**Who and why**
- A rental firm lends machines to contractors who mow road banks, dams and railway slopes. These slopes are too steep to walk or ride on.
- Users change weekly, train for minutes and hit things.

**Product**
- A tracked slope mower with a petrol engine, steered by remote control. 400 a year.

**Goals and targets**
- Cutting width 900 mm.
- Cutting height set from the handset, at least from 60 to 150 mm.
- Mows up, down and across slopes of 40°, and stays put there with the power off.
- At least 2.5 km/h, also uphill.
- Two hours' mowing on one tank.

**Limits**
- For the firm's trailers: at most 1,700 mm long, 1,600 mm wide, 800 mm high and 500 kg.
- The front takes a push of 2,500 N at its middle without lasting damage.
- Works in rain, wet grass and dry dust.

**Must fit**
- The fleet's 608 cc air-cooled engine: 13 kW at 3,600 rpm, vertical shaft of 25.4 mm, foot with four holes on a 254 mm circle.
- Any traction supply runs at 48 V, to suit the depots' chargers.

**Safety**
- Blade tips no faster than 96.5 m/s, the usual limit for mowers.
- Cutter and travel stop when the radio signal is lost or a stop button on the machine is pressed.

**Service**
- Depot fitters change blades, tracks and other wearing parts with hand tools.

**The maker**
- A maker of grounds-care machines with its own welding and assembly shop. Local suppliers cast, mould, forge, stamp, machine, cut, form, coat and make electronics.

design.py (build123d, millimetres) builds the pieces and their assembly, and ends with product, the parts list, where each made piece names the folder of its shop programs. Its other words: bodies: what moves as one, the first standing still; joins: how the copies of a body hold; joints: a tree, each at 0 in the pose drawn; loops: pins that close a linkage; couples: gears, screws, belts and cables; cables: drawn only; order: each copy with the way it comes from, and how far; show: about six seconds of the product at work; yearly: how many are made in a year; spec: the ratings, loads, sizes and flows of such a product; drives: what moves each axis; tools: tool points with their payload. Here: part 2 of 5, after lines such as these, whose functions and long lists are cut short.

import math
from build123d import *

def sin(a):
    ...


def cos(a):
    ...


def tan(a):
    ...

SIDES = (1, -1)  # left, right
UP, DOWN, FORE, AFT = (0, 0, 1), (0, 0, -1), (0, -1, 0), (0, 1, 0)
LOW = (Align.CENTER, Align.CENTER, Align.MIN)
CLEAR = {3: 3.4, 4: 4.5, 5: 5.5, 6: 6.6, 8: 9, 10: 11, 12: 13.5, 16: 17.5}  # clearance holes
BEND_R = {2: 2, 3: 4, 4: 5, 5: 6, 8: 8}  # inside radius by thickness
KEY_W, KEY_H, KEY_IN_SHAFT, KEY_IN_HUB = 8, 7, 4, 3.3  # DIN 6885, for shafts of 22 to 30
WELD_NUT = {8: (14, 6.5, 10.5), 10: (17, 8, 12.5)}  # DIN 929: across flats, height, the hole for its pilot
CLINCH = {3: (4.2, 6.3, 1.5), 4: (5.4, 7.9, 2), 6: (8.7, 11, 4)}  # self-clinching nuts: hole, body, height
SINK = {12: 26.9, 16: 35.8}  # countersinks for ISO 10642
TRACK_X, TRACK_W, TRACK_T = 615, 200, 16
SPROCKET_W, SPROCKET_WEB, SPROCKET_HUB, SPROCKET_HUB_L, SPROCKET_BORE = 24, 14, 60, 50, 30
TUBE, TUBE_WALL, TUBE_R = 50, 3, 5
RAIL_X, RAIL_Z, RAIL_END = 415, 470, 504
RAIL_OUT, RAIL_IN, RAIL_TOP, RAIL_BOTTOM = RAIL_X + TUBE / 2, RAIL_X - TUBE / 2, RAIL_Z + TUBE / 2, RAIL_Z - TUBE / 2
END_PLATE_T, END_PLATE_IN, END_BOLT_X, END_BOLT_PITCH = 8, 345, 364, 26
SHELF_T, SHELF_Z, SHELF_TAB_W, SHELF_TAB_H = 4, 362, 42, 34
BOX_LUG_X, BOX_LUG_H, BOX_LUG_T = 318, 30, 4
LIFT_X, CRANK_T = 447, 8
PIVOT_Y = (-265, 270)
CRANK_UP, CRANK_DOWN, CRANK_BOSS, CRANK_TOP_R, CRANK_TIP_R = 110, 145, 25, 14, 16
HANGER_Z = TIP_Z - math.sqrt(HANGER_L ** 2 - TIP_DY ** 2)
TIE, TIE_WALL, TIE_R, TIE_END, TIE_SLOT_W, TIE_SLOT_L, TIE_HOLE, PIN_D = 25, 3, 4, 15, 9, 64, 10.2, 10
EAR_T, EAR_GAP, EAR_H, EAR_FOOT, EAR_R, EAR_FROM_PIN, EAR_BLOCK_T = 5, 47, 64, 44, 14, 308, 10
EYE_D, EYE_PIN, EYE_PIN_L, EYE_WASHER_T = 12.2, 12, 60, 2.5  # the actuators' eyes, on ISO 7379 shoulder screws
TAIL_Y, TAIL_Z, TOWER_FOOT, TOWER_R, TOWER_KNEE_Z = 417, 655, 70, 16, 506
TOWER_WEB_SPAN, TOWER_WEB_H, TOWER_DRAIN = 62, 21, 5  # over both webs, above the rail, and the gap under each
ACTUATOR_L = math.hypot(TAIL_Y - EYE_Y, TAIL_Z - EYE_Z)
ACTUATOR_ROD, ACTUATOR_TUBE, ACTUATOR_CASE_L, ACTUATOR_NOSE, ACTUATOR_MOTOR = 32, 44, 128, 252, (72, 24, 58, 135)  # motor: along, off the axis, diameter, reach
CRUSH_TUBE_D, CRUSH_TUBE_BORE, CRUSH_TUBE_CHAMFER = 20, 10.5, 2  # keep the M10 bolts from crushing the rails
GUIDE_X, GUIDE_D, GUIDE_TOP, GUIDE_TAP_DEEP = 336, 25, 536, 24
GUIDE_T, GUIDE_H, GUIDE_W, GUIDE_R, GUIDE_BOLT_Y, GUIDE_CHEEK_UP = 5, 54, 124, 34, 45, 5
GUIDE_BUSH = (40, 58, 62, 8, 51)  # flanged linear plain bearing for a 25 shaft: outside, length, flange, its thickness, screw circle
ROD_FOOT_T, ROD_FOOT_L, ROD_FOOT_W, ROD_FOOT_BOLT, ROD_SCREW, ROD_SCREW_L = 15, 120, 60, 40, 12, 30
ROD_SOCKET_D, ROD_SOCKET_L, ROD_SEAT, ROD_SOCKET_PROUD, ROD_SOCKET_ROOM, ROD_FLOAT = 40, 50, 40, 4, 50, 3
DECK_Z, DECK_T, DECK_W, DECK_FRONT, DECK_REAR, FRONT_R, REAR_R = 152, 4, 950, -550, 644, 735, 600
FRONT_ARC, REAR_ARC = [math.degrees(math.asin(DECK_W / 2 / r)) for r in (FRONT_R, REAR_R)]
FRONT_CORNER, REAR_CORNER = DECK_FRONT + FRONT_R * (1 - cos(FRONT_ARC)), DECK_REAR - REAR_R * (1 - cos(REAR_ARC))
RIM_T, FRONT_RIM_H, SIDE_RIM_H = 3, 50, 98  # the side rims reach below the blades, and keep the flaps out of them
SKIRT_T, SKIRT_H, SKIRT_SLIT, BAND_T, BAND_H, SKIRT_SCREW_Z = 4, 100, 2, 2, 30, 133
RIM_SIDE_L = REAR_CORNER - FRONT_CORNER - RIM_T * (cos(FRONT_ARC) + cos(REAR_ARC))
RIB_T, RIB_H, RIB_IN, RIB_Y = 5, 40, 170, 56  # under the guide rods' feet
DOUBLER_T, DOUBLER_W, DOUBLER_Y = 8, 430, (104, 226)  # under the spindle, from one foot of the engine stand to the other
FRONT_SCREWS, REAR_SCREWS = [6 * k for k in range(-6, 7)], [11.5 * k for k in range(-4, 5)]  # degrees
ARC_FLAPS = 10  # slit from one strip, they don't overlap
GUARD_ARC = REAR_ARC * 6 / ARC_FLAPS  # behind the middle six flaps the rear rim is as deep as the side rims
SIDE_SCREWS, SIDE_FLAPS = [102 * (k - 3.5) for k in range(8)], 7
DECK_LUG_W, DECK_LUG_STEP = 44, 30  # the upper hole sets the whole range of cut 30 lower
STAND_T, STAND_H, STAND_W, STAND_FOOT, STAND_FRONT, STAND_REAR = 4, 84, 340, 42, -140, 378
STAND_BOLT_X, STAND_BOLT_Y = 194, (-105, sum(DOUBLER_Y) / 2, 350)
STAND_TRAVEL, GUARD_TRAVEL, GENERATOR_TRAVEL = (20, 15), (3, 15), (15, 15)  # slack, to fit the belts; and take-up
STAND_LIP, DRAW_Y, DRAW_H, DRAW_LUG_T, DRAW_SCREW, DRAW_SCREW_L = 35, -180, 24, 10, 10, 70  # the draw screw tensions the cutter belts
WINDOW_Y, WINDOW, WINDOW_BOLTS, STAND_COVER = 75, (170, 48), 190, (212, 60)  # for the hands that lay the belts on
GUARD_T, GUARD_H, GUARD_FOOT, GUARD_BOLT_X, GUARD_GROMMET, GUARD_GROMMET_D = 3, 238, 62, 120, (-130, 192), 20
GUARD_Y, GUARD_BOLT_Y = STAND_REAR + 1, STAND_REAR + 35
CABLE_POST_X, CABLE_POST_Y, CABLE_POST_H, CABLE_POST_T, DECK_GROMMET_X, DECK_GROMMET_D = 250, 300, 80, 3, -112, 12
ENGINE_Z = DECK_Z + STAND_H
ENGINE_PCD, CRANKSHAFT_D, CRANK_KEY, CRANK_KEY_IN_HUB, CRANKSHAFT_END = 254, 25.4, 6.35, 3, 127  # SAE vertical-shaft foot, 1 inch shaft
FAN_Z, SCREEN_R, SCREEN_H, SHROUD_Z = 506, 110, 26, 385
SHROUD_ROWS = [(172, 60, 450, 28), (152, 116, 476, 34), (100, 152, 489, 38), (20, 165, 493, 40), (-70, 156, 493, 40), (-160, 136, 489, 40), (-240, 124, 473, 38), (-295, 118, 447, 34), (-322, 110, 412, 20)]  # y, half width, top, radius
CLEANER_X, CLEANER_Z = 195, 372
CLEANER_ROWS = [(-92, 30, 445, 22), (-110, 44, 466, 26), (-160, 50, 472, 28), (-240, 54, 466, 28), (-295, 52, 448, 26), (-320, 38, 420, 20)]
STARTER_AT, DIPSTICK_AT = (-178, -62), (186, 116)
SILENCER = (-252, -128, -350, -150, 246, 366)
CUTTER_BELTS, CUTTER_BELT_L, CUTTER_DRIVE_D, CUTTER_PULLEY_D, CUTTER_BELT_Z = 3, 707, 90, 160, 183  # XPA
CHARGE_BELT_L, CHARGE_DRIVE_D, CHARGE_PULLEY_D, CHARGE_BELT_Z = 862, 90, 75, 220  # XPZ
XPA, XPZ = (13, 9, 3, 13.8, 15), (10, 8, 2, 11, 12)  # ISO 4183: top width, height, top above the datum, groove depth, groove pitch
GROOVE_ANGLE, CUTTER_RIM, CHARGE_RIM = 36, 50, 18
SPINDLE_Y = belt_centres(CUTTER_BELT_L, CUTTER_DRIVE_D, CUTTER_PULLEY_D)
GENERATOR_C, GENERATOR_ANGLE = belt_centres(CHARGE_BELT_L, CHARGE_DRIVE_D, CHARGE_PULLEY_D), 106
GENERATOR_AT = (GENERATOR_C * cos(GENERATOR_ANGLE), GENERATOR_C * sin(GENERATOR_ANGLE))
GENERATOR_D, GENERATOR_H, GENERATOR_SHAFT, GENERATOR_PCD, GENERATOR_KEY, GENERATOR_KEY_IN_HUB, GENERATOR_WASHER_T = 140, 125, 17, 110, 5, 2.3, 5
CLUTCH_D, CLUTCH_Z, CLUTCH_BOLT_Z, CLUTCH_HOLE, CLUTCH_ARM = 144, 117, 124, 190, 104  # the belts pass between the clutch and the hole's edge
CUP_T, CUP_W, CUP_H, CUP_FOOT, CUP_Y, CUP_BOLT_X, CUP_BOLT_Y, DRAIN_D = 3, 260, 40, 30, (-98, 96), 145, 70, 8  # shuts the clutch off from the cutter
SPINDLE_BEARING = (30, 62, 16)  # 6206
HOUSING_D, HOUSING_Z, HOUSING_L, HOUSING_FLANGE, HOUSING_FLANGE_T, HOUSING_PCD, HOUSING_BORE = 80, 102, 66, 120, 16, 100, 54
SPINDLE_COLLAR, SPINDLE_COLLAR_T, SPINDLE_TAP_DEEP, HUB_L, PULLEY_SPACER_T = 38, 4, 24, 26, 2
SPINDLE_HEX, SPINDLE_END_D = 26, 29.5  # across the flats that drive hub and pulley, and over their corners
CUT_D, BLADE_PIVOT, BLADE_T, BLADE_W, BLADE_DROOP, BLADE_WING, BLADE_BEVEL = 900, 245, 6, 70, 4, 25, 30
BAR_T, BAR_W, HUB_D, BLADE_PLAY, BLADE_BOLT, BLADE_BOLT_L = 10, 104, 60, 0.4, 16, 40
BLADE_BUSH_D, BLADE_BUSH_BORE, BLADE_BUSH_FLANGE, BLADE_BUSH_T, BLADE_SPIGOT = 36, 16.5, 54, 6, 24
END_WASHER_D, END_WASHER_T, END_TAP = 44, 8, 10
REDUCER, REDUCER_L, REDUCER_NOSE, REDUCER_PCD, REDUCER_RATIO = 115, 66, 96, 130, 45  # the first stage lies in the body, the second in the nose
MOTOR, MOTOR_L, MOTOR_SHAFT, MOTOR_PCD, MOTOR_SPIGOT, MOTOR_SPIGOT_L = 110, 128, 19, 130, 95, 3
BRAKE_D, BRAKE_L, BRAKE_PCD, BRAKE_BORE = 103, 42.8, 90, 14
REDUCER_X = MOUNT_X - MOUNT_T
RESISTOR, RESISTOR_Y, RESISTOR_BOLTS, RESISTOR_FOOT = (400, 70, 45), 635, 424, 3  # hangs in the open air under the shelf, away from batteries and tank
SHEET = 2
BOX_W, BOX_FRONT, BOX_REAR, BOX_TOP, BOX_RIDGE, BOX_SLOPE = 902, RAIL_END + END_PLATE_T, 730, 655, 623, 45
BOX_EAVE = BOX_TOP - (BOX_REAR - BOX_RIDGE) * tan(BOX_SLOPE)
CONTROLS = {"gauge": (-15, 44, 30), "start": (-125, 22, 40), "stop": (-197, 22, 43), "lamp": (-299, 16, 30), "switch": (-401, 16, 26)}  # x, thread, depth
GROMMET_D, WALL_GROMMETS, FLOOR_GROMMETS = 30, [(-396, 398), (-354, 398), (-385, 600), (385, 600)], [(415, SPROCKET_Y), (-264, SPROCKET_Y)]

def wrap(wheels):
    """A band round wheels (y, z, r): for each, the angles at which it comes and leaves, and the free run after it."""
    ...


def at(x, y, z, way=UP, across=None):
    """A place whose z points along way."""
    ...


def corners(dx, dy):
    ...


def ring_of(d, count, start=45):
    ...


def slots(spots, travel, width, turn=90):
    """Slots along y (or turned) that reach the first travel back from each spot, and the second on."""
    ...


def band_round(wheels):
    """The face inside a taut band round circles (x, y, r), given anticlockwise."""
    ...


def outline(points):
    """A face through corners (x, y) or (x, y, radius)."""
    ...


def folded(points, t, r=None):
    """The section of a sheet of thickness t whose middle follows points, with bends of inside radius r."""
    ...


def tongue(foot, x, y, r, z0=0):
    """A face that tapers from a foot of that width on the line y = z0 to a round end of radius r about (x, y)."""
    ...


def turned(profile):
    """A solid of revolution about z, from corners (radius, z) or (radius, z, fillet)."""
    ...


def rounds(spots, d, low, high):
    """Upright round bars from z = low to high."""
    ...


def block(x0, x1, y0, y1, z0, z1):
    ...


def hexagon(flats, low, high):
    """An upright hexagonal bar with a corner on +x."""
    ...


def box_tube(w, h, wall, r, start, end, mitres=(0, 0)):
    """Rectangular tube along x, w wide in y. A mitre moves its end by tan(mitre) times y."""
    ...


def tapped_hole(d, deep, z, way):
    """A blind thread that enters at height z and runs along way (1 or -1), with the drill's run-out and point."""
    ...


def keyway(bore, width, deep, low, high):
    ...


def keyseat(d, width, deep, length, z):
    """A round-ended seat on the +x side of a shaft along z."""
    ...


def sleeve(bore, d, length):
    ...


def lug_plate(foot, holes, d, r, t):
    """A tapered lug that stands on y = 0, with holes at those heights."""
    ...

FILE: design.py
TIE_SPAN = PIVOT_Y[1] - PIVOT_Y[0]


def make_tie_bar():
    with BuildPart() as bar:
        add(box_tube(TIE, TIE, TIE_WALL, TIE_R, -TIE_END, TIE_SPAN + TIE_END))
        with BuildSketch():
            with Locations((-TIE_END, 0), (TIE_SPAN + TIE_END, 0)):
                SlotOverall(2 * TIE_SLOT_L, TIE_SLOT_W)  # the cranks pass through
        extrude(amount=TIE, both=True, mode=Mode.SUBTRACT)
        with Locations((0, 0, 0), (TIE_SPAN, 0, 0)):
            Cylinder(TIE_HOLE / 2, 2 * TIE, rotation=(90, 0, 0), mode=Mode.SUBTRACT)
    return bar.part


def plate(w, length, t):
    with BuildPart() as part:
        with BuildSketch():
            Rectangle(w, length)
        extrude(amount=t)
    return part.part


def make_ear_block():
    return plate(EAR_GAP, EAR_FOOT, EAR_BLOCK_T)


def make_rod_ear():
    """Two of them, on a block on the tie bar, fork the actuator's rod."""
    with BuildPart() as ear:
        with BuildSketch():
            Rectangle(EAR_FOOT, EAR_BLOCK_T, align=(Align.CENTER, Align.MIN))
            add(tongue(EAR_FOOT, 0, EAR_H, EAR_R, EAR_BLOCK_T))
            with Locations((0, EAR_H)):
                Circle(EYE_PIN / 2 + 0.2, mode=Mode.SUBTRACT)
            with Locations((0, EAR_H / 2 + 4)):
                SlotOverall(24, 15, rotation=90, mode=Mode.SUBTRACT)
        extrude(amount=EAR_T)
    return ear.part


def tower_face(low):
    """The tail pin is the origin."""
    with BuildSketch() as face:
        add(tongue(TOWER_FOOT, 0, 0, TOWER_R, low))
        Circle(EYE_PIN / 2 + 0.2, mode=Mode.SUBTRACT)
        with Locations((0, low + 62)):
            SlotOverall(72, 22, rotation=90, mode=Mode.SUBTRACT)
    return face.sketch


def make_inner_tower():
    with BuildPart() as tower:
        extrude(tower_face(RAIL_TOP - TAIL_Z), EAR_T)
    return tower.part


def make_outer_tower():
    """Its foot is bent in to the rail's outer face; x = 0 is the middle of the sheet."""
    knee, reach = TOWER_KNEE_Z - TAIL_Z, LIFT_X + (EAR_GAP + EAR_T) / 2 - RAIL_OUT - EAR_T / 2 * sin(45)
    with BuildPart() as tower:
        with BuildSketch(Plane.XZ):
            add(folded([(0, TOWER_R), (0, knee), (-reach, knee - reach)], EAR_T))
        extrude(amount=TOWER_FOOT / 2, both=True)
        with BuildSketch(Plane.YZ):
            add(tower_face(knee + EAR_T))
            with Locations((0, knee + EAR_T - reach)):
                Rectangle(TOWER_FOOT, 2 * reach)
        extrude(amount=2 * reach, both=True, mode=Mode.INTERSECT)
    return tower.part


def make_tower_web():
    """One at each end closes the towers' feet to a box, and leads the inner tower's load to the rail's outer wall. The rail's top outer corner is the origin."""
    inner, outer, knee = LIFT_X - EAR_GAP / 2 - RAIL_OUT, LIFT_X + EAR_GAP / 2 - RAIL_OUT, TOWER_KNEE_Z - RAIL_TOP + EAR_T / 2 * tan(22.5)
    low = knee - outer + TOWER_DRAIN
    with BuildPart() as web:
        with BuildSketch():
            add(outline([(inner, TOWER_WEB_H), (inner, 0), (0, 0, TUBE_R), (0, low), (TOWER_DRAIN, low), (outer, knee, BEND_R[EAR_T]), (outer, TOWER_WEB_H)]))
        extrude(amount=EAR_T)
    return web.part


def make_crush_tube():
    """Its chamfers take the welds, which are dressed flush."""
    bore, r = CRUSH_TUBE_BORE / 2, CRUSH_TUBE_D / 2 - 0.05
    return turned([(bore, 0), (r - CRUSH_TUBE_CHAMFER, 0), (r, CRUSH_TUBE_CHAMFER), (r, TUBE - CRUSH_TUBE_CHAMFER), (r - CRUSH_TUBE_CHAMFER, TUBE), (bore, TUBE)])


GUIDE_BACK = RAIL_IN - GUIDE_X


def guide_face(start):
    """The rod's axis is the origin, and the rail lies toward +y; the taper begins at start from the rail."""
    with BuildSketch() as face:
        add(tongue(GUIDE_W, 0, 0, GUIDE_R, start - GUIDE_BACK).rotate(Axis.Z, 180))
        Circle(GUIDE_BUSH[0] / 2 + 0.25, mode=Mode.SUBTRACT)
    return face.sketch


def make_guide_bracket():
    half, back, r = (GUIDE_H - GUIDE_T) / 2, GUIDE_BACK - GUIDE_T / 2, GUIDE_T + BEND_R[GUIDE_T]
    with BuildPart() as bracket:
        with BuildSketch(Plane.YZ):
            add(folded([(-GUIDE_R, half), (back, half), (back, -GUIDE_H / 2)], GUIDE_T))
        extrude(amount=GUIDE_W / 2, both=True)
        with BuildSketch():
            add(guide_face(r))
            with Locations((0, GUIDE_BACK)):
                Rectangle(GUIDE_W, 2 * r)
        extrude(amount=GUIDE_H, both=True, mode=Mode.INTERSECT)
        add(rounds(ring_of(GUIDE_BUSH[4], 4), 5, 0, GUIDE_H), mode=Mode.SUBTRACT)
        with Locations([(s * GUIDE_BOLT_Y, GUIDE_BACK, 0) for s in SIDES]):
            Cylinder(CLEAR[10] / 2, 2 * r, rotation=(90, 0, 0), mode=Mode.SUBTRACT)
    return bracket.part


def make_guide_cheek():
    """The guide bush passes right through it."""
    # Welded under the bracket, as the brake can't close so deep a U
    with BuildPart() as cheek:
        extrude(guide_face(GUIDE_T), GUIDE_T)
    return cheek.part


ROD_SOCKET_Z = DECK_Z + ROD_FOOT_T + ROD_SOCKET_PROUD - ROD_SOCKET_L
ROD_Z, ROD_SOCKET_BORE = ROD_SOCKET_Z + ROD_SOCKET_L - ROD_SEAT, GUIDE_D + 0.02
GUIDE_L = GUIDE_TOP - ROD_Z


def make_guide_rod():
    with BuildPart() as rod:
        Cylinder(GUIDE_D / 2, GUIDE_L, align=LOW)
        chamfer(rod.edges().filter_by(GeomType.CIRCLE), 1)
        add(tapped_hole(ROD_SCREW, GUIDE_TAP_DEEP, 0, 1), mode=Mode.SUBTRACT)
    return rod.part


def make_rod_foot():
    """Its bolts lie in slots of the deck, and are tightened once the rods run in their bushes."""
    with BuildPart() as foot:
        with BuildSketch():
            RectangleRounded(ROD_FOOT_W, ROD_FOOT_L, 12)
            Circle(ROD_SOCKET_D / 2 + 0.2, mode=Mode.SUBTRACT)
            with Locations([(0, s * ROD_FOOT_BOLT) for s in SIDES]):
                Circle(CLEAR[10] / 2, mode=Mode.SUBTRACT)
        extrude(amount=ROD_FOOT_T)
    return foot.part


def make_rod_socket(stock=0):
    """Welded through the foot, it takes the rod's bending off the screw. The bore keeps some stock until it is welded."""
    hole, sink, bore, r, floor = CLEAR[ROD_SCREW] / 2, SINK[ROD_SCREW] / 2, ROD_SOCKET_BORE / 2, ROD_SOCKET_D / 2, ROD_SOCKET_L - ROD_SEAT
    return turned([(sink, 0), (r - 1, 0), (r, 1), (r, ROD_SOCKET_L - 1), (r - 1, ROD_SOCKET_L), (bore + 1, ROD_SOCKET_L), (bore - stock, ROD_SOCKET_L - 1 - stock), (bore - stock, floor), (hole, floor), (hole, sink - hole)])


# ---------------------------------------------------------------- Deck and cutter

STAND_BOLTS = [(s * STAND_BOLT_X, y) for s in SIDES for y in STAND_BOLT_Y]
ROD_FOOT_BOLTS = [(s * GUIDE_X, k * ROD_FOOT_BOLT) for s in SIDES for k in SIDES]
HOUSING_BOLTS = [(x, SPINDLE_Y + y) for x, y in ring_of(HOUSING_PCD, 4)]
GUARD_BOLTS = [(s * GUARD_BOLT_X, GUARD_BOLT_Y) for s in SIDES]
CUP_BOLTS = corners(2 * CUP_BOLT_X, 2 * CUP_BOLT_Y)
DOUBLER_BOLTS = [(x, y) for x, y in STAND_BOLTS if y == STAND_BOLT_Y[1]]
STAND_NUTS = [spot for spot in STAND_BOLTS if spot not in DOUBLER_BOLTS]


def make_deck_plate():
    half, play = DECK_W / 2, (ROD_FLOAT, ROD_FLOAT)
    with BuildPart() as deck:
        with BuildSketch():
            with BuildLine():
                front = ThreePointArc((-half, FRONT_CORNER), (0, DECK_FRONT), (half, FRONT_CORNER))
                rear = ThreePointArc((half, REAR_CORNER), (0, DECK_REAR), (-half, REAR_CORNER))
                Line(front @ 1, rear @ 0)
                Line(rear @ 1, front @ 0)
            make_face()
            add([slots([(s * GUIDE_X, 0) for s in SIDES], play, ROD_SOCKET_ROOM, 0), slots(ROD_FOOT_BOLTS, play, CLEAR[10] + 1, 0)], mode=Mode.SUBTRACT)
            for spots, d in (([(0, 0)], CLUTCH_HOLE), ([(DECK_GROMMET_X, 0)], DECK_GROMMET_D), ([(0, SPINDLE_Y)], HOUSING_D + 0.5), (HOUSING_BOLTS + DOUBLER_BOLTS, CLEAR[8]), (STAND_NUTS + GUARD_BOLTS + CUP_BOLTS, WELD_NUT[8][2])):
                with Locations(spots):
                    Circle(d / 2, mode=Mode.SUBTRACT)
        extrude(amount=DECK_T)
    return deck.part


def make_spindle_doubler():
    """Welded all round under the deck. The stand's middle bolts go into it."""
    with BuildPart() as doubler:
        with BuildSketch():
            with Locations((0, sum(DOUBLER_Y) / 2)):
                RectangleRounded(DOUBLER_W, DOUBLER_Y[1] - DOUBLER_Y[0], 15)
            for spots, d in (([(0, SPINDLE_Y)], HOUSING_D + 0.5), (HOUSING_BOLTS, CLEAR[8]), (DOUBLER_BOLTS, 8)):
                with Locations(spots):
                    Circle(d / 2, mode=Mode.SUBTRACT)
        extrude(amount=DOUBLER_T)
    return doubler.part


def make_clutch_cup():
    """Bolted under the deck, it houses the clutch and its lead, and carries its stud. Its underside is z = 0."""
    half, top, foot = (CUP_W - CUP_T) / 2, CUP_H - CUP_T / 2, CUP_W / 2 + CUP_FOOT
    with BuildPart() as cup:
        with BuildSketch(Plane.XZ.offset(-CUP_Y[1])):
            add(folded([(-foot, top), (-half, top), (-half, CUP_T / 2), (half, CUP_T / 2), (half, top), (foot, top)], CUP_T))
        extrude(amount=CUP_Y[1] - CUP_Y[0])
        add(rounds(CUP_BOLTS + [(CLUTCH_ARM, 0)], CLEAR[8], 0, CUP_H) + rounds([(0, -CUP_BOLT_Y)], DRAIN_D, 0, CUP_T), mode=Mode.SUBTRACT)
    return cup.part


def make_cup_end():
    half, low, r = (CUP_W - CUP_T) / 2, CUP_T / 2, BEND_R[CUP_T] + CUP_T / 2
    with BuildPart() as end:
        with BuildSketch():
            add(outline([(-half, low, r), (half, low, r), (half, CUP_H), (-half, CUP_H)]))
        extrude(amount=CUP_T)
    return end.part


def arc_strip(r, arc, t, h, screws, flaps=0):
    """A strip rolled to inside radius r about z, reaching arc degrees each way from -y. Its top is z = 0."""
    with BuildPart() as strip:
        with BuildSketch(Plane(origin=(0, 0, 0), x_dir=(-sin(arc), -cos(arc), 0), z_dir=(-cos(arc), sin(arc), 0))):
            with Locations((r + t / 2, -h / 2)):
                Rectangle(t, h)
        revolve(axis=Axis.Z, revolution_arc=2 * arc)
        radial = lambda a, z: at(r * sin(a), -r * cos(a), z, (sin(a), -cos(a), 0), (cos(a), sin(a), 0))
        with Locations([radial(a, SKIRT_SCREW_Z - DECK_Z + DECK_T) for a in screws]):
            Cylinder(CLEAR[8] / 2, 4 * t, mode=Mode.SUBTRACT)
        if flaps:
            with Locations([radial(arc * (2 * k / flaps - 1), -h) for k in range(1, flaps)]):
                Box(SKIRT_SLIT, 2 * (h - BAND_H), 4 * t, mode=Mode.SUBTRACT)
    return strip.part


def side_strip(length, t, h, flaps=0):
    with BuildPart() as strip:
        with BuildSketch():
            Rectangle(length, h, align=(Align.CENTER, Align.MAX))
            with Locations([(x, SKIRT_SCREW_Z - DECK_Z + DECK_T) for x in SIDE_SCREWS]):
                Circle(CLEAR[8] / 2, mode=Mode.SUBTRACT)
            if flaps:
                with Locations([(length * (k / flaps - 0.5), -h) for k in range(1, flaps)]):
                    Rectangle(SKIRT_SLIT, 2 * (h - BAND_H), mode=Mode.SUBTRACT)
        extrude(amount=t)
    return strip.part


def make_front_rim():
    return arc_strip(FRONT_R - RIM_T, FRONT_ARC, RIM_T, FRONT_RIM_H, FRONT_SCREWS)


def make_front_skirt():
    return arc_strip(FRONT_R, FRONT_ARC, SKIRT_T, SKIRT_H, FRONT_SCREWS, ARC_FLAPS)


def make_front_band():
    return arc_strip(FRONT_R + SKIRT_T, FRONT_ARC, BAND_T, BAND_H, FRONT_SCREWS)


def make_rear_rim():
    """Its middle keeps feet and flaps out of the blades. Its ends are no deeper than its band: the flaps hang free below them, and the cuttings leave there."""
    with BuildPart() as rim:
        add(arc_strip(REAR_R - RIM_T, REAR_ARC, RIM_T, SIDE_RIM_H, REAR_SCREWS))
        with BuildSketch(Plane.XY.offset(-BAND_H)):
            add([outline([(s * REAR_R * tan(GUARD_ARC), -REAR_R), (s * REAR_R, -REAR_R), (s * REAR_R, -REAR_R / 2), (s * REAR_R / 2 * tan(GUARD_ARC), -REAR_R / 2)]) for s in SIDES])
        extrude(amount=-SIDE_RIM_H, mode=Mode.SUBTRACT)
    return rim.part


def make_rear_skirt():
    return arc_strip(REAR_R, REAR_ARC, SKIRT_T, SKIRT_H, REAR_SCREWS, ARC_FLAPS)


def make_rear_band():
    return arc_strip(REAR_R + SKIRT_T, REAR_ARC, BAND_T, BAND_H, REAR_SCREWS)


def make_side_rim():
    return side_strip(RIM_SIDE_L, RIM_T, SIDE_RIM_H)


def make_side_skirt():
    return side_strip(RIM_SIDE_L, SKIRT_T, SKIRT_H, SIDE_FLAPS)


def make_side_band():
    return side_strip(RIM_SIDE_L, BAND_T, BAND_H)


def make_deck_rib():
    """Its x is the machine's; it hangs from y = 0, and ends on the side rim."""
    end = DECK_W / 2 - RIM_T
    with BuildPart() as rib:
        with BuildSketch():
            add(outline([(RIB_IN, 0), (RIB_IN, -12), (RIB_IN + 80, -RIB_H, 20), (end, -RIB_H), (end, 0)]))
        extrude(amount=RIB_T)
    return rib.part


def make_cable_post():
    """Its grommet holds harness or fuel hose where the loop from the frame ends."""
    return lug_plate(56, [CABLE_POST_H], GROMMET_D, 23, CABLE_POST_T)


def make_deck_lug():
    return lug_plate(DECK_LUG_W, [HANGER_Z - DECK_Z, HANGER_Z - DECK_Z + DECK_LUG_STEP], CLEAR[10], CRANK_TIP_R, CRANK_T)


def make_draw_lug():
    return lug_plate(64, [DRAW_H], CLEAR[DRAW_SCREW], 17, DRAW_LUG_T)


GENERATOR_PLACE = Location((*GENERATOR_AT, 0), (0, 0, GENERATOR_ANGLE))

def make_engine_stand():
    """A hat over the belts. It slides on the deck to tension the cutter belts; the generator slides on it."""
    half, top, foot = (STAND_W - STAND_T) / 2, STAND_H - STAND_T / 2, STAND_W / 2 + STAND_FOOT
    with BuildPart() as stand:
        with BuildSketch(Plane.XZ.offset(-STAND_REAR)):
            add(folded([(-foot, STAND_T / 2), (-half, STAND_T / 2), (-half, top), (half, top), (half, STAND_T / 2), (foot, STAND_T / 2)], STAND_T))
        extrude(amount=STAND_REAR - STAND_FRONT)
        with BuildSketch():
            Circle(70 / 2)
            with Locations(ring_of(ENGINE_PCD, 4)):
                Circle(CLEAR[10] / 2)
            add(slots(STAND_BOLTS, STAND_TRAVEL, CLEAR[8]))
            with Locations(GENERATOR_PLACE):
                add(slots([(0, 0)], GENERATOR_TRAVEL, 28, 0))
                add(slots(ring_of(GENERATOR_PCD, 3, 60), GENERATOR_TRAVEL, CLEAR[8], 0))
        extrude(amount=STAND_H, mode=Mode.SUBTRACT)
        with BuildSketch(Plane.YZ):
            with Locations((WINDOW_Y, STAND_H / 2)):
                RectangleRounded(*WINDOW, 12)
                with Locations(corners(WINDOW_BOLTS, 0)):
                    Circle(CLINCH[6][0] / 2)
        extrude(amount=STAND_W / 2, both=True, mode=Mode.SUBTRACT)
    return stand.part


def make_stand_end():
    """Welded into the hat's front, which is y = 0. Its lip stiffens it against the draw screw."""
    half, top, mid, r = STAND_W / 2 - STAND_T, STAND_H - STAND_T, STAND_T / 2, BEND_R[STAND_T]
    with BuildPart() as end:
        with BuildSketch(Plane.YZ):
            add(folded([(mid, top), (mid, 1 + mid), (STAND_LIP, 1 + mid)], STAND_T))
        extrude(amount=half, both=True)
        fillet(end.edges().filter_by(Axis.Y).group_by(Axis.Z)[-1], r)
        with Locations(at(0, 0, DRAW_H, FORE)):
            Cylinder(WELD_NUT[DRAW_SCREW][2] / 2, 4 * STAND_T, mode=Mode.SUBTRACT)
    return end.part


def make_stand_cover():
    """Keeps fingers out of a window, and lets the belts' heat out."""
    with BuildPart() as cover:
        with BuildSketch():
            RectangleRounded(*STAND_COVER, 6)
            with GridLocations(11, 0, 14, 1):
                SlotOverall(WINDOW[1] - 8, 6, rotation=90, mode=Mode.SUBTRACT)
            with Locations(corners(WINDOW_BOLTS, 0)):
                Circle(CLEAR[6] / 2, mode=Mode.SUBTRACT)
        extrude(amount=SHEET)
    return cover.part


def make_generator_guard():
    """Comes off to slide the stand back, and is set up to it again. Its foot lies on z = 0."""
    with BuildPart() as guard:
        with BuildSketch(Plane.YZ):
            add(folded([(GUARD_Y + GUARD_T / 2, GUARD_H), (GUARD_Y + GUARD_T / 2, GUARD_T / 2), (GUARD_Y + GUARD_FOOT, GUARD_T / 2)], GUARD_T))
        extrude(amount=STAND_W / 2, both=True)
        fillet(guard.edges().filter_by(Axis.Y).group_by(Axis.Z)[-1], 15)
        with Locations(at(GUARD_GROMMET[0], GUARD_Y, GUARD_GROMMET[1] - DECK_Z, FORE)):
            Cylinder(GUARD_GROMMET_D / 2, 4 * GUARD_T, mode=Mode.SUBTRACT)
        extrude(slots(GUARD_BOLTS, GUARD_TRAVEL, CLEAR[8]), GUARD_T, mode=Mode.SUBTRACT)
    return guard.part


SPINDLE_SEAT, SPINDLE_JOURNAL = SPINDLE_BEARING[1] - 0.02, SPINDLE_BEARING[0] + 0.01


def make_spindle_housing():
    """It hangs through the deck by its flange."""
    r, flange, seat, w, low = HOUSING_D / 2, HOUSING_FLANGE / 2, SPINDLE_SEAT / 2, SPINDLE_BEARING[2], HOUSING_L - HOUSING_FLANGE_T
    with BuildPart() as housing:
        add(turned([(seat + 1, 0), (r - 1, 0), (r, 1), (r, low), (flange, low), (flange, HOUSING_L - 1), (flange - 1, HOUSING_L),
                    (seat + 1, HOUSING_L), (seat, HOUSING_L - 1), (seat, HOUSING_L - w), (HOUSING_BORE / 2, HOUSING_L - w), (HOUSING_BORE / 2, w), (seat, w), (seat, 1)]))
        add(rounds(ring_of(HOUSING_PCD, 4), 8, low, HOUSING_L), mode=Mode.SUBTRACT)
    return housing.part


SPINDLE_LOW, SPINDLE_HIGH = 0.5 - SPINDLE_COLLAR_T - HUB_L, HOUSING_L + PULLEY_SPACER_T + HUB_L - 0.5
SPINDLE_FLATS, SPINDLE_FLATS_Z = SPINDLE_HEX - 0.1, ((SPINDLE_LOW, -SPINDLE_COLLAR_T), (HOUSING_L + PULLEY_SPACER_T - 0.5, SPINDLE_HIGH))
HEX_BORE, HEX_LEAD_D, HEX_LEAD = SPINDLE_HEX - 0.5, 31, 1  # before broaching; the lead-in and its depth


def make_spindle(flats=True):
    """z = 0 is the lower bearing's underside. A hexagon at each end carries the torque."""
    r, end, tip, collar = SPINDLE_JOURNAL / 2, SPINDLE_END_D / 2, SPINDLE_HEX / 2 - 0.5, SPINDLE_COLLAR / 2
    with BuildPart() as spindle:
        add(turned([(0, SPINDLE_LOW), (tip, SPINDLE_LOW), (end, SPINDLE_LOW + 1.5), (end, -SPINDLE_COLLAR_T), (collar, -SPINDLE_COLLAR_T), (collar, 0), (r, 0), (r, HOUSING_L), (end, HOUSING_L + 1),
                    (end, SPINDLE_HIGH - 1.5), (tip, SPINDLE_HIGH), (0, SPINDLE_HIGH)]))
        if flats:
            add([block(-collar, collar, -collar, collar, *span) - hexagon(SPINDLE_FLATS, *span) for span in SPINDLE_FLATS_Z], mode=Mode.SUBTRACT)
        add([tapped_hole(END_TAP, SPINDLE_TAP_DEEP, SPINDLE_LOW, 1), tapped_hole(END_TAP, SPINDLE_TAP_DEEP, SPINDLE_HIGH, -1)], mode=Mode.SUBTRACT)
    return spindle.part


def make_spindle_spacer():
    return sleeve(SPINDLE_BEARING[0] + 0.5, SPINDLE_COLLAR, HOUSING_L - 2 * SPINDLE_BEARING[2])


def grooves(d, section, count):
    """The rim's outline from below, about z = 0."""
    top, _height, above, deep, pitch = section
    r, floor = d / 2 + above, top / 2 - deep * tan(GROOVE_ANGLE / 2)
    return [p for z in [pitch * (k - (count - 1) / 2) for k in range(count)] for p in ((r, z - top / 2), (r - deep, z - floor), (r - deep, z + floor), (r, z + top / 2))]


PULLEY_RECESS = 128
PULLEY_HUB_LOW = HOUSING_Z + HOUSING_L + PULLEY_SPACER_T - CUTTER_BELT_Z


def make_spindle_pulley(broached=True):
    """Recessed below for the housing, and above for the bolt."""
    r, bore, lead, end, low, high, recess = CUTTER_PULLEY_D / 2 + XPA[2], HEX_BORE / 2, HEX_LEAD_D / 2, CUTTER_RIM / 2, PULLEY_HUB_LOW, PULLEY_HUB_LOW + HUB_L, PULLEY_RECESS / 2
    with BuildPart() as pulley:
        add(turned([(lead, low), (recess, low, 1), (recess, -end), (r, -end), *grooves(CUTTER_PULLEY_D, XPA, CUTTER_BELTS), (r, end), (recess, end), (recess, high, 1), (lead, high), (bore, high - HEX_LEAD), (bore, low + HEX_LEAD)]))
        if broached:
            add(hexagon(SPINDLE_HEX, low, high), mode=Mode.SUBTRACT)
    return pulley.part


def make_pulley_spacer():
    return sleeve(SPINDLE_BEARING[0] + 0.5, SPINDLE_COLLAR, PULLEY_SPACER_T)


def charge_pulley(d, bore, key, deep):
    r, end = d / 2 + XPZ[2], CHARGE_RIM / 2
    with BuildPart() as pulley:
        add(turned([(bore / 2 + 0.5, -end), (r, -end), *grooves(d, XPZ, 1), (r, end), (bore / 2 + 0.5, end), (bore / 2, end - 0.5), (bore / 2, 0.5 - end)]))
        add(keyway(bore, key, deep, -end, end), mode=Mode.SUBTRACT)
    return pulley.part


def make_crank_pulley():
    return charge_pulley(CHARGE_DRIVE_D, CRANKSHAFT_D, CRANK_KEY, CRANK_KEY_IN_HUB)


def make_generator_pulley():
    return charge_pulley(CHARGE_PULLEY_D, GENERATOR_SHAFT, GENERATOR_KEY, GENERATOR_KEY_IN_HUB)


def make_generator_washer():
    return sleeve(CLEAR[6], 25, GENERATOR_WASHER_T)


def v_belt(d1, d2, centres, section):
    """Pulley 1 at the origin, pulley 2 on +x."""
    top, height, above, _deep, _pitch = section
    low, wheels = top / 2 - height * tan(GROOVE_ANGLE / 2), [(0, 0, d1 / 2), (centres, 0, d2 / 2)]
    start = wrap(wheels)[0][3]
    with BuildPart() as belt:
        with BuildSketch(Plane((0, 0, 0), (cos(start), sin(start), 0), (sin(start), -cos(start), 0))):
            with Locations((d1 / 2, 0)):
                add(outline([(above, -top / 2), (above - height, -low), (above - height, low), (above, top / 2), (above + 0.5, top / 2), (above + 0.5, -top / 2)]))
        sweep(path=band_round(wheels).outer_wire())
    return belt.part


def make_cutter_belt():
    return v_belt(CUTTER_DRIVE_D, CUTTER_PULLEY_D, SPINDLE_Y, XPA)


def make_generator_belt():
    return v_belt(CHARGE_DRIVE_D, CHARGE_PULLEY_D, GENERATOR_C, XPZ)


HUB_Z = HOUSING_Z - SPINDLE_COLLAR_T - HUB_L


def make_cutter_hub(broached=True):
    bore, lead, r = HEX_BORE / 2, HEX_LEAD_D / 2, HUB_D / 2
    with BuildPart() as hub:
        add(turned([(lead, 0), (r - 3, 0), (r, 3), (r, HUB_L - 0.5), (r - 0.5, HUB_L), (lead, HUB_L), (bore, HUB_L - HEX_LEAD), (bore, HEX_LEAD)]))  # the lower chamfer takes a weld
        if broached:
            add(hexagon(SPINDLE_HEX, 0, HUB_L), mode=Mode.SUBTRACT)
    return hub.part


def make_cutter_bar():
    with BuildPart() as bar:
        with BuildSketch():
            for s in SIDES:
                add(band_round([(0, 0, BAR_W / 2), (s * BLADE_PIVOT, 0, BLADE_W / 2)]))
            Circle(HUB_D / 2 + 0.15, mode=Mode.SUBTRACT)
            with GridLocations(2 * BLADE_PIVOT, 0, 2, 1):
                Circle(BLADE_SPIGOT / 2, mode=Mode.SUBTRACT)
        extrude(amount=BAR_T)
    return bar.part


BLADE_L = math.floor(math.sqrt((CUT_D / 2) ** 2 - (BLADE_W / 2) ** 2)) - BLADE_PIVOT
BLADE_KNEE, BLADE_BEND_R, BLADE_EDGE_L, BLADE_WING_L, BLADE_WING_W = 44, 20, 96, 70, 36
BLADE_OUTER = BLADE_L - BLADE_KNEE
BLADE_DROP = BLADE_OUTER * sin(BLADE_DROOP)


def make_blade(bevel=True):
    """Swings on its bush at the origin. It slopes a little, so that its tip runs lowest; the edge leads toward -y and a wing trails."""
    half, mid = BLADE_W / 2, BLADE_T / 2
    tip = Plane((BLADE_KNEE + BLADE_OUTER * cos(BLADE_DROOP), 0, mid - BLADE_DROP), AFT, (cos(BLADE_DROOP), 0, -sin(BLADE_DROOP)))
    with BuildPart() as blade:
        with BuildSketch(Plane.XZ):
            add(folded([(-half, mid), (BLADE_KNEE, mid), (tip.origin.X, tip.origin.Z)], BLADE_T, BLADE_BEND_R))
        extrude(amount=half, both=True)
        with BuildSketch():
            SlotCenterPoint((BLADE_L, 0), (0, 0), BLADE_W)
            Circle(BLADE_BUSH_D / 2 + 0.5, mode=Mode.SUBTRACT)
        extrude(amount=2 * BLADE_DROP, both=True, mode=Mode.INTERSECT)
        with BuildSketch(tip.offset(-12)):
            add(folded([(0, 0), (half + 8, 0), (half + 8 + BLADE_WING_W * cos(BLADE_WING), BLADE_WING_W * sin(BLADE_WING))], BLADE_T, BLADE_BEND_R))
        extrude(amount=-BLADE_WING_L)
        if bevel:
            with BuildSketch(tip):
                add(outline([(-half, -mid), (-half + BLADE_T / tan(BLADE_BEVEL), mid), (-half, mid)]))
            extrude(amount=-BLADE_EDGE_L, mode=Mode.SUBTRACT)
    return blade.part


BLADE_BUSH_STEP = BLADE_BUSH_T + BLADE_T + BLADE_PLAY
BLADE_BUSH_L = BLADE_BUSH_STEP + BAR_T - 1


def make_blade_bush():
    """The blade lies on its flange. The bolt draws its shoulder against the cutter bar, and its spigot takes the blade's pull."""
    bore, sink, flange, r, spigot = BLADE_BUSH_BORE / 2, SINK[BLADE_BOLT] / 2, BLADE_BUSH_FLANGE / 2, BLADE_BUSH_D / 2, BLADE_SPIGOT / 2 - 0.03
    return turned([(sink, 0), (flange - 3, 0), (flange, 3), (flange, BLADE_BUSH_T), (r, BLADE_BUSH_T, 0.5), (r, BLADE_BUSH_STEP), (spigot, BLADE_BUSH_STEP), (spigot, BLADE_BUSH_L - 0.5), (spigot - 0.5, BLADE_BUSH_L),
                   (bore, BLADE_BUSH_L), (bore, sink - bore)])


# ---------------------------------------------------------------- Engine, clutch and generator: bought units, at their height in the machine

SHAFT_SHOULDER = CHARGE_BELT_Z + CHARGE_RIM / 2


def hood(rows, low, x=0):
    """A smooth cover along y with a flat underside, through rows (y, half width, top, corner radius)."""
    with BuildPart() as cover:
        for y, half, top, r in rows:
            with BuildSketch(Plane.XZ.offset(-y)):
                add(outline([(x - half, low), (x + half, low), (x + half, top, r), (x - half, top, r)]))
        loft()
    return cover.part


def make_engine_block():
    with BuildPart() as engine:
        add(turned([(0, SHAFT_SHOULDER + 2), (30, SHAFT_SHOULDER + 2), (30, ENGINE_Z), (146, ENGINE_Z), (146, ENGINE_Z + 22), (128, ENGINE_Z + 30), (132, 300), (140, 300), (140, 314), (132, 314), (128, SHROUD_Z), (0, SHROUD_Z)]))
        add(block(-52, 52, -305, -100, 275, 372))  # cylinder and head
        with BuildSketch([Plane.XZ.offset(140 + 12 * k) for k in range(13)]):
            with Locations((0, 320)):
                RectangleRounded(164, 126, 16)
        extrude(amount=4)  # cooling fins
        with BuildSketch(Plane.XZ.offset(300)):
            with Locations((8, 322)):
                RectangleRounded(124, 100, 12)
        extrude(amount=18)
        with BuildSketch(Plane.XZ.offset(318)):
            with Locations((8, 322)):
                RectangleRounded(104, 84, 14)
        extrude(amount=30, taper=12)  # rocker cover
        add(block(50, 160, -285, -255, 322, 352))  # inlet
        add(block(150, 215, -300, -240, 318, CLEANER_Z))  # carburettor
        add(rounds([(182, -270)], 52, 280, 318))  # float bowl
        add(block(SILENCER[1], -50, -285, -250, 305, 340))  # exhaust port
        add(block(120, 205, -20, 70, 330, SHROUD_Z) + block(170, 205, 10, 70, SHROUD_Z, 440))  # governor bracket and throttle servo
        add(rounds([DIPSTICK_AT], 26, 270, 466) + [block(90, DIPSTICK_AT[0], 70, DIPSTICK_AT[1] + 13, 270, 296)])  # oil filler tube
        add(rounds([STARTER_AT], 76, 268, SHROUD_Z) + rounds([(STARTER_AT[0] - 6, STARTER_AT[1] + 62)], 46, 320, SHROUD_Z) + [block(STARTER_AT[0], -100, STARTER_AT[1] - 20, STARTER_AT[1] + 62, 340, 370)])  # starter and its solenoid
        add(rounds([(0, 0)], 36, SHAFT_SHOULDER, SHROUD_Z - 20) + rounds(ring_of(ENGINE_PCD, 4), 10, ENGINE_Z, ENGINE_Z + 20), mode=Mode.SUBTRACT)
    return engine.part


def make_engine_shroud():
    spine = [(y, min(half - r + 2, 80), top + 4, 5) for y, half, top, r in SHROUD_ROWS[4:]]
    with BuildPart() as rib:
        add(hood([(y - 3, *row) for y, *row in spine], SHROUD_Z + 12))
        with BuildSketch():
            add(outline([(-70, -158, 8), (-62, -258, 8), (62, -258, 8), (70, -158, 8)]))  # sunk panel
            with Locations([(22 * k, -310) for k in range(-3, 4)]):
                Rectangle(3, 84)
        extrude(amount=FAN_Z, mode=Mode.SUBTRACT)
    with BuildPart() as shroud:
        add(hood(SHROUD_ROWS, SHROUD_Z))
        add(rib.part)
        add(turned([(0, 470), (SCREEN_R + 22, 470), (SCREEN_R + 12, FAN_Z, 4), (0, FAN_Z)]))
        with Locations((*STARTER_AT, 0)):
            add(turned([(0, SHROUD_Z), (40, SHROUD_Z), (38, 435, 6), (20, 472, 6), (0, 472)]))  # over the starter's pinion
    return shroud.part


def make_fan_screen():
    with BuildPart() as screen:
        with BuildSketch(Plane.XY.offset(FAN_Z)):
            Circle(SCREEN_R)
            with PolarLocations(SCREEN_R, 60):
                Rectangle(8, 5, mode=Mode.SUBTRACT)
        extrude(amount=SCREEN_H)
        with BuildSketch(Plane.XY.offset(FAN_Z + SCREEN_H)):
            for r in range(SCREEN_R - 9, 24, -11):
                Circle(r)
                Circle(r - 7, mode=Mode.SUBTRACT)
            with PolarLocations(0, 6):
                Rectangle(2 * SCREEN_R, 4, rotation=0, mode=Mode.SUBTRACT)
                Rectangle(2 * SCREEN_R, 4, rotation=30, mode=Mode.SUBTRACT)
        extrude(amount=6 - SCREEN_H, mode=Mode.SUBTRACT)
    return screen.part


def make_air_cleaner():
    knob = (CLEANER_X - 4, -278)
    with BuildPart() as cleaner:
        add(hood(CLEANER_ROWS, CLEANER_Z, CLEANER_X))
        add(hood([(y + 2 * (k == 0) - 2 * (k == 5), half + 2, CLEANER_Z + 32, 2) for k, (y, half, *_) in enumerate(CLEANER_ROWS)], CLEANER_Z + 22, CLEANER_X))  # the lid's lip
        with BuildSketch(Plane.XY.offset(464)):
            with Locations([(CLEANER_X + 14 * k, -185) for k in (-1, 0, 1)]):
                SlotOverall(110, 5, rotation=90)
        extrude(amount=12, mode=Mode.SUBTRACT)
        add(rounds([knob], 38, 430, 468) + [block(knob[0] - 4, knob[0] + 4, knob[1] - 17, knob[1] + 17, 468, 480)])
    return cleaner.part


def make_oil_cap():
    with BuildPart() as cap:
        with BuildSketch(Plane((*DIPSTICK_AT, 466))):
            Circle(26)
            with PolarLocations(27, 14):
                Circle(3, mode=Mode.SUBTRACT)
        extrude(amount=18)
    return cap.part


def make_silencer():
    """With the wire guard round it."""
    x0, x1, y0, y1, z0, z1 = SILENCER
    gap, wire = 12, 4
    with BuildPart() as silencer:
        add(block(*SILENCER))
        fillet(silencer.edges().filter_by(Axis.Y), 22)
        with BuildSketch([Plane.XZ.offset(-y0 - (y1 - y0) * k / 5 - wire / 2) for k in range(6)]):
            add(folded([(x1 - 10, z1 + gap), (x0 - gap, z1 + gap), (x0 - gap, z0 - gap), (x1 - 10, z0 - gap)], wire, 12))
        extrude(amount=wire)
        for z in (z0 + 15, (z0 + z1) / 2, z1 - 15):
            with BuildSketch(Plane.XY.offset(z - wire / 2)):
                add(folded([(x0 - gap - 1, y1), (x0 - gap - 1, y0 - gap), (x1 - 20, y0 - gap), (x1 - 20, y0 + 5)], wire, 6))
            extrude(amount=wire)
        add([block(x - wire / 2, x + wire / 2, y0, y1, z1 + gap - 1, z1 + gap + 3) for x in (x0 + 15, (x0 + x1) / 2, x1 - 20)])
        add(Solid.make_cylinder(13, 24, Plane(((x0 + x1) / 2, y0, z0 + 37), z_dir=FORE)))  # tailpipe
        add(Solid.make_cylinder(11, 40, Plane(((x0 + x1) / 2, y0 + 16, z0 + 37), z_dir=FORE)), mode=Mode.SUBTRACT)
    return silencer.part


CRANK_KEY_L, CRANK_KEY_Z = 90, 180


def make_crankshaft():
    with BuildPart() as shaft:
        add(rounds([(0, 0)], CRANKSHAFT_D - 0.03, CRANKSHAFT_END, SHAFT_SHOULDER) + rounds([(0, 0)], 35.9, SHAFT_SHOULDER, SHROUD_Z - 20.1))
        add(keyseat(CRANKSHAFT_D, CRANK_KEY, 3.6, CRANK_KEY_L, CRANK_KEY_Z), mode=Mode.SUBTRACT)
        add(rounds([(0, 0)], 11.1, CRANKSHAFT_END, CRANKSHAFT_END + 32), mode=Mode.SUBTRACT)  # 7/16-20 UNF
    return shaft.part


def make_clutch_rotor():
    # Rotor, armature and pulley are one piece, as when the clutch is engaged
    r, bore, low, top = CUTTER_DRIVE_D / 2 + XPA[2], CRANKSHAFT_D / 2, CUTTER_BELT_Z - CUTTER_RIM / 2, CHARGE_BELT_Z - CHARGE_RIM / 2
    with BuildPart() as rotor:
        add(turned([(bore, CLUTCH_BOLT_Z), (19, CLUTCH_BOLT_Z), (19, CLUTCH_Z), (29, CLUTCH_Z), (29, CLUTCH_Z + 0.9), (25, CLUTCH_Z + 0.9), (25, CLUTCH_Z + 18), (CLUTCH_D / 2 - 2, CLUTCH_Z + 18), (CLUTCH_D / 2 - 2, low - 6), (r, low - 4),
                    *[(a, z + CUTTER_BELT_Z) for a, z in grooves(CUTTER_DRIVE_D, XPA, CUTTER_BELTS)], (r, low + CUTTER_RIM), (20, low + CUTTER_RIM), (20, top), (bore, top)]))
        add(keyway(CRANKSHAFT_D, CRANK_KEY, CRANK_KEY_IN_HUB, CLUTCH_Z, top), mode=Mode.SUBTRACT)
    return rotor.part


def make_clutch_field():
    """Coil and brake plate; the slotted arm sits on a stud in the cup."""
    with BuildPart() as field:
        add(turned([(25.05, CLUTCH_Z + 1), (CLUTCH_D / 2, CLUTCH_Z + 1), (CLUTCH_D / 2, CLUTCH_Z + 17.8), (25.05, CLUTCH_Z + 17.8)]))
        with BuildSketch(Plane.XY.offset(CLUTCH_Z + 9)):
            with Locations((CLUTCH_ARM - 14, 0)):
                RectangleRounded(64, 30, 8)
            with Locations((CLUTCH_ARM, 0)):
                SlotCenterToCenter(12, 8.4, mode=Mode.SUBTRACT)
        extrude(amount=4)
        add(block(-CLUTCH_D / 2 - 8, 2 - CLUTCH_D / 2, -8, 8, CLUTCH_Z + 1, CLUTCH_Z + 16))  # socket
    return field.part


def make_generator_case():
    r, top = GENERATOR_D / 2, ENGINE_Z + GENERATOR_H
    with BuildPart() as case:
        add(turned([(0, ENGINE_Z), (r, ENGINE_Z), (r, ENGINE_Z + 52), (r - 2, ENGINE_Z + 52), (r - 2, top - 46), (r, top - 46), (r, top, 8), (0, top)]))  # two shields clamp the stator
        with BuildSketch(Plane.XY.offset(ENGINE_Z + 20), Plane.XY.offset(top - 38)):
            with PolarLocations(r, 24):
                Rectangle(16, 7)
        extrude(amount=26, mode=Mode.SUBTRACT)  # cooling slots
        add(rounds([(0, 0)], 25.1, ENGINE_Z, ENGINE_Z + 115) + rounds([(0, 0)], 80.6, ENGINE_Z + 24.9, ENGINE_Z + 95.1) + rounds(ring_of(GENERATOR_PCD, 3, 60), 8, ENGINE_Z, ENGINE_Z + 16), mode=Mode.SUBTRACT)
    return case.part


def make_generator_shaft():
    low = CHARGE_BELT_Z - CHARGE_RIM / 2 + 0.5
    with BuildPart() as shaft:
        add(rounds([(0, 0)], GENERATOR_SHAFT - 0.03, low, SHAFT_SHOULDER) + rounds([(0, 0)], 25, SHAFT_SHOULDER, ENGINE_Z + 114) + rounds([(0, 0)], 80, ENGINE_Z + 25, ENGINE_Z + 95))
        add(keyseat(GENERATOR_SHAFT, GENERATOR_KEY, 3, 12, CHARGE_BELT_Z), mode=Mode.SUBTRACT)
        add(rounds([(0, 0)], 6, low, low + 20), mode=Mode.SUBTRACT)
    return shaft.part


# ---------------------------------------------------------------- Track drives and actuators: bought units

SHAFT_STEP = TRACK_X - SPROCKET_HUB_L / 2 - REDUCER_X  # from the reducer's face to the sprocket's hub
DRIVE_KEY_L, SUN_Z, ACTUATOR_SOCKET = 40, 20, 20


def make_reducer_housing():
    """z = 0 bolts to the drive mount; the output points to +z."""
    with BuildPart() as housing:
        with BuildSketch():
            RectangleRounded(REDUCER, REDUCER, 10)
        extrude(amount=-REDUCER_L)
        add(turned([(0, 0), (REDUCER_NOSE / 2, 0), (REDUCER_NOSE / 2, SHAFT_STEP - 20), (REDUCER_NOSE / 2 - 12, SHAFT_STEP - 8), (0, SHAFT_STEP - 8)]))
        add(rounds([(0, 0)], 40.1, SUN_Z, SHAFT_STEP) + rounds([(0, 0)], 34.1, 7.9 - REDUCER_L, SUN_Z) + rounds([(0, 0)], 28, -REDUCER_L, SUN_Z), mode=Mode.SUBTRACT)
        add(rounds([(0, 0)], MOTOR_SPIGOT, -REDUCER_L, MOTOR_SPIGOT_L + 0.5 - REDUCER_L), mode=Mode.SUBTRACT)
        add(rounds(ring_of(REDUCER_PCD, 4), 10, -18, 0) + rounds(ring_of(MOTOR_PCD, 4), 8, -REDUCER_L, 18 - REDUCER_L), mode=Mode.SUBTRACT)
    return housing.part


def make_reducer_output():
    end = SHAFT_STEP + SPROCKET_HUB_L - 1
    with BuildPart() as shaft:
        add(rounds([(0, 0)], 40, SUN_Z + 0.1, SHAFT_STEP) + rounds([(0, 0)], SPROCKET_BORE - 0.02, SHAFT_STEP, end))
        add(keyseat(SPROCKET_BORE, KEY_W, KEY_IN_SHAFT, DRIVE_KEY_L, SHAFT_STEP + SPROCKET_HUB_L / 2), mode=Mode.SUBTRACT)
        add(rounds([(0, 0)], END_TAP, end - 28, end) + rounds([(0, 0)], 34.4, SUN_Z, SUN_Z + 20), mode=Mode.SUBTRACT)
    return shaft.part


def make_reducer_input():
    """The sun gear's hub, which reaches into the carrier."""
    with BuildPart() as hub:
        add(rounds([(0, 0)], 34, 8 - REDUCER_L, SUN_Z + 19.5))
        add(rounds([(0, 0)], MOTOR_SHAFT, -REDUCER_L, 42 - REDUCER_L) + [keyway(MOTOR_SHAFT, 6, 2.8, -REDUCER_L, 42 - REDUCER_L)], mode=Mode.SUBTRACT)
    return hub.part


def make_motor_stator():
    """z = 0 bolts to the reducer."""
    with BuildPart() as motor:
        with BuildSketch():
            RectangleRounded(MOTOR, MOTOR, 8)
        extrude(amount=-12)
        with BuildSketch(Plane.XY.offset(-12)):
            RegularPolygon(MOTOR / 2, 8, major_radius=False, rotation=22.5)
            with PolarLocations(MOTOR_PCD / 2, 4, 45):
                Circle(12, mode=Mode.SUBTRACT)
        extrude(amount=12 - MOTOR_L)
        add(block(-20, 20, MOTOR / 2, MOTOR / 2 + 16, -MOTOR_L, -MOTOR_L + 50))  # power and encoder sockets
        add(rounds([(0, 0)], MOTOR_SPIGOT - 0.04, 0, MOTOR_SPIGOT_L))
        add(rounds([(0, 0)], 60.6, 14 - MOTOR_L, -14) + rounds([(0, 0)], 20.1, -MOTOR_L, MOTOR_SPIGOT_L), mode=Mode.SUBTRACT)
        add(rounds(ring_of(MOTOR_PCD, 4), CLEAR[8], -12, 0) + rounds(ring_of(BRAKE_PCD, 3, 90), 5, -MOTOR_L, 12 - MOTOR_L), mode=Mode.SUBTRACT)
    return motor.part


def make_motor_rotor():
    """With its keys for the reducer and the brake."""
    with BuildPart() as rotor:
        add(rounds([(0, 0)], 60, 14.1 - MOTOR_L, -14.1) + rounds([(0, 0)], 20, -MOTOR_L, 0) + rounds([(0, 0)], MOTOR_SHAFT - 0.02, 0, 40) + rounds([(0, 0)], BRAKE_BORE - 0.02, -MOTOR_L - 24, -MOTOR_L))
        add([keyway(MOTOR_SHAFT, 6, 2.5, 10, 38), keyway(BRAKE_BORE, 5, 2, -MOTOR_L - 18, -MOTOR_L - 2)])
    return rotor.part


def make_brake_body():
    """z = 0 seals on the motor's tail, and the case is shut all round the disc."""
    r, room = BRAKE_D / 2, (BRAKE_PCD - 10) / 2
    with BuildPart() as body:
        add(turned([(room, 0), (r, 0), (r, BRAKE_L - 1), (r - 1, BRAKE_L), (0, BRAKE_L), (0, 26), (15.5, 26), (15.5, 7.1), (room, 7.1)]))
        with Locations([(s * 30, 0, 0) for s in SIDES]):
            add(hexagon(10, BRAKE_L, BRAKE_L + 4))  # release screws, for towing
        add(rounds(ring_of(BRAKE_PCD, 3, 90), 5.3, 0, BRAKE_L), mode=Mode.SUBTRACT)
    return body.part


def make_brake_resistor():
    """Its feet lie on z = 0, and it hangs below."""
    length, w, h = RESISTOR
    with BuildPart() as resistor:
        add([block(-length / 2, length / 2, -w / 2, w / 2, -h, 0), block(-RESISTOR_BOLTS / 2 - 13, RESISTOR_BOLTS / 2 + 13, -w / 2, w / 2, -RESISTOR_FOOT, 0)])
        with Locations((0, 0, -h)):
            with GridLocations(0, 10, 1, 6):
                Box(length, 5, 12, mode=Mode.SUBTRACT)  # fins
        add(rounds(corners(RESISTOR_BOLTS, 0), CLEAR[8], -RESISTOR_FOOT, 0), mode=Mode.SUBTRACT)
    return resistor.part


def make_brake_disc():
    with BuildPart() as disc:
        add(rounds([(0, 0)], BRAKE_PCD - 11, 0.05, 7) + rounds([(0, 0)], 30, 0.05, 20))
        add(rounds([(0, 0)], BRAKE_BORE, 0, 20) + [keyway(BRAKE_BORE, 5, 2.3, 0, 20)], mode=Mode.SUBTRACT)
    return disc.part


def make_actuator_case():
    """The tail pin lies along x at the origin, and the rod points to +z. The motor stands across, toward -x."""
    along, off, d, reach = ACTUATOR_MOTOR
    half = EAR_GAP / 2 - 0.5
    cap = reach - half - 4
    with BuildPart() as case:
        with BuildSketch(Plane.YZ):
            add(outline([(-26, 22, 6), (off + 30, 22, 10), (off + 30, ACTUATOR_CASE_L - 22, 10), (-26, ACTUATOR_CASE_L - 22, 4)]))
            add(band_round([(0, 0, 14), (0, 30, 15)]))
            Circle(EYE_D / 2, mode=Mode.SUBTRACT)
        extrude(amount=half, both=True)
        add(rounds([(0, 0)], ACTUATOR_TUBE + 8, ACTUATOR_CASE_L - 24, ACTUATOR_CASE_L) + [block(-9, 9, 0, ACTUATOR_TUBE / 2 + 16, ACTUATOR_CASE_L - 24, ACTUATOR_CASE_L)])
        with Locations(at(-half, off, along, (-1, 0, 0))):
            add(turned([(0, 0), (d / 2, 0), (d / 2, cap - 12), (d / 2 - 0.8, cap - 11), (d / 2, cap - 10), (d / 2, cap, 4), (9, cap), (8, cap + 4), (0, cap + 4)]))  # with the seam of its end cap
            add(rounds(ring_of(d - 18, 2), 7, cap, cap + 2.5))  # and its two tie screws
        add(rounds([(0, 0)], ACTUATOR_ROD + 0.2, 60, ACTUATOR_CASE_L) + rounds([(0, 0)], ACTUATOR_TUBE, ACTUATOR_CASE_L - ACTUATOR_SOCKET, ACTUATOR_CASE_L), mode=Mode.SUBTRACT)
    return case.part


def make_actuator_tube():
    with BuildPart() as tube:
        with BuildSketch(Plane.XY.offset(ACTUATOR_CASE_L)):
            Circle(ACTUATOR_TUBE / 2)
            Rectangle(14, ACTUATOR_TUBE / 2 + 11, align=(Align.CENTER, Align.MIN))  # channel of the limit switches
            Circle(ACTUATOR_ROD / 2 + 0.1, mode=Mode.SUBTRACT)
        extrude(amount=ACTUATOR_NOSE - ACTUATOR_CASE_L - 8)
        with Locations((0, 0, ACTUATOR_CASE_L - ACTUATOR_SOCKET)):
            add(sleeve(ACTUATOR_ROD + 0.2, ACTUATOR_TUBE, ACTUATOR_SOCKET))
        add(rounds([(0, 0)], ACTUATOR_TUBE - 5, ACTUATOR_NOSE - ACTUATOR_SOCKET, ACTUATOR_NOSE), mode=Mode.SUBTRACT)
    return tube.part


def make_actuator_wiper():
    with BuildPart() as cap:
        with BuildSketch(Plane.XY.offset(ACTUATOR_NOSE)):
            Circle(ACTUATOR_TUBE / 2 + 1)
            Rectangle(16, ACTUATOR_TUBE / 2 + 12, align=(Align.CENTER, Align.MIN))
            Circle(ACTUATOR_ROD / 2 + 0.1, mode=Mode.SUBTRACT)
        extrude(amount=-8)
        with Locations((0, 0, ACTUATOR_NOSE - ACTUATOR_SOCKET)):
            add(sleeve(ACTUATOR_ROD + 0.2, ACTUATOR_TUBE - 5, ACTUATOR_SOCKET))
    return cap.part


def make_actuator_rod():
    with BuildPart() as rod:
        add(rounds([(0, 0)], ACTUATOR_ROD, 80, ACTUATOR_L + 16))
        chamfer(rod.edges().sort_by(Axis.Z)[-1], 1.5)
        with Locations(at(0, 0, ACTUATOR_L, (1, 0, 0))):
            Cylinder(11, EAR_GAP - 1)  # the eye
            Cylinder(EYE_D / 2, EAR_GAP, mode=Mode.SUBTRACT)
    return rod.part


def make_guide_bush():
    """The flange seats on z = 0, the body hangs below."""
    # Its liner rocks in the body to follow the rod, and is drawn as one with it
    d, length, flange, t, pcd = GUIDE_BUSH
    with BuildPart() as bush:
        add(turned([(GUIDE_D / 2 + 0.04, t - length), (d / 2 - 0.8, t - length), (d / 2, t - length + 0.8), (d / 2, 0), (flange / 2, 0), (flange / 2, t), (17, t), (17, t - 1.2), (GUIDE_D / 2 + 0.04, t - 1.2)]))
        with Locations([(x, y, t) for x, y in ring_of(pcd, 4)]):
            CounterBoreHole(CLEAR[5] / 2, 4.5, 5, t)
    return bush.part


# ---------------------------------------------------------------- Control box and fuel tank

SLOPE_Y, SLOPE_Z = (BOX_RIDGE + BOX_REAR) / 2, (BOX_TOP + BOX_EAVE) / 2
END_BOLTS = [(s * END_BOLT_X, RAIL_Z + k * END_BOLT_PITCH / 2) for s in SIDES for k in SIDES]
LUG_BOLTS = [(s * BOX_LUG_X, SHELF_Z + BOX_LUG_H) for s in SIDES]

def on_slope(name):
    """The seat of a control on the cover's sloping face; its y points up the slope."""
    return at(CONTROLS[name][0], SLOPE_Y, SLOPE_Z, (0, sin(BOX_SLOPE), cos(BOX_SLOPE)), (-1, 0, 0))
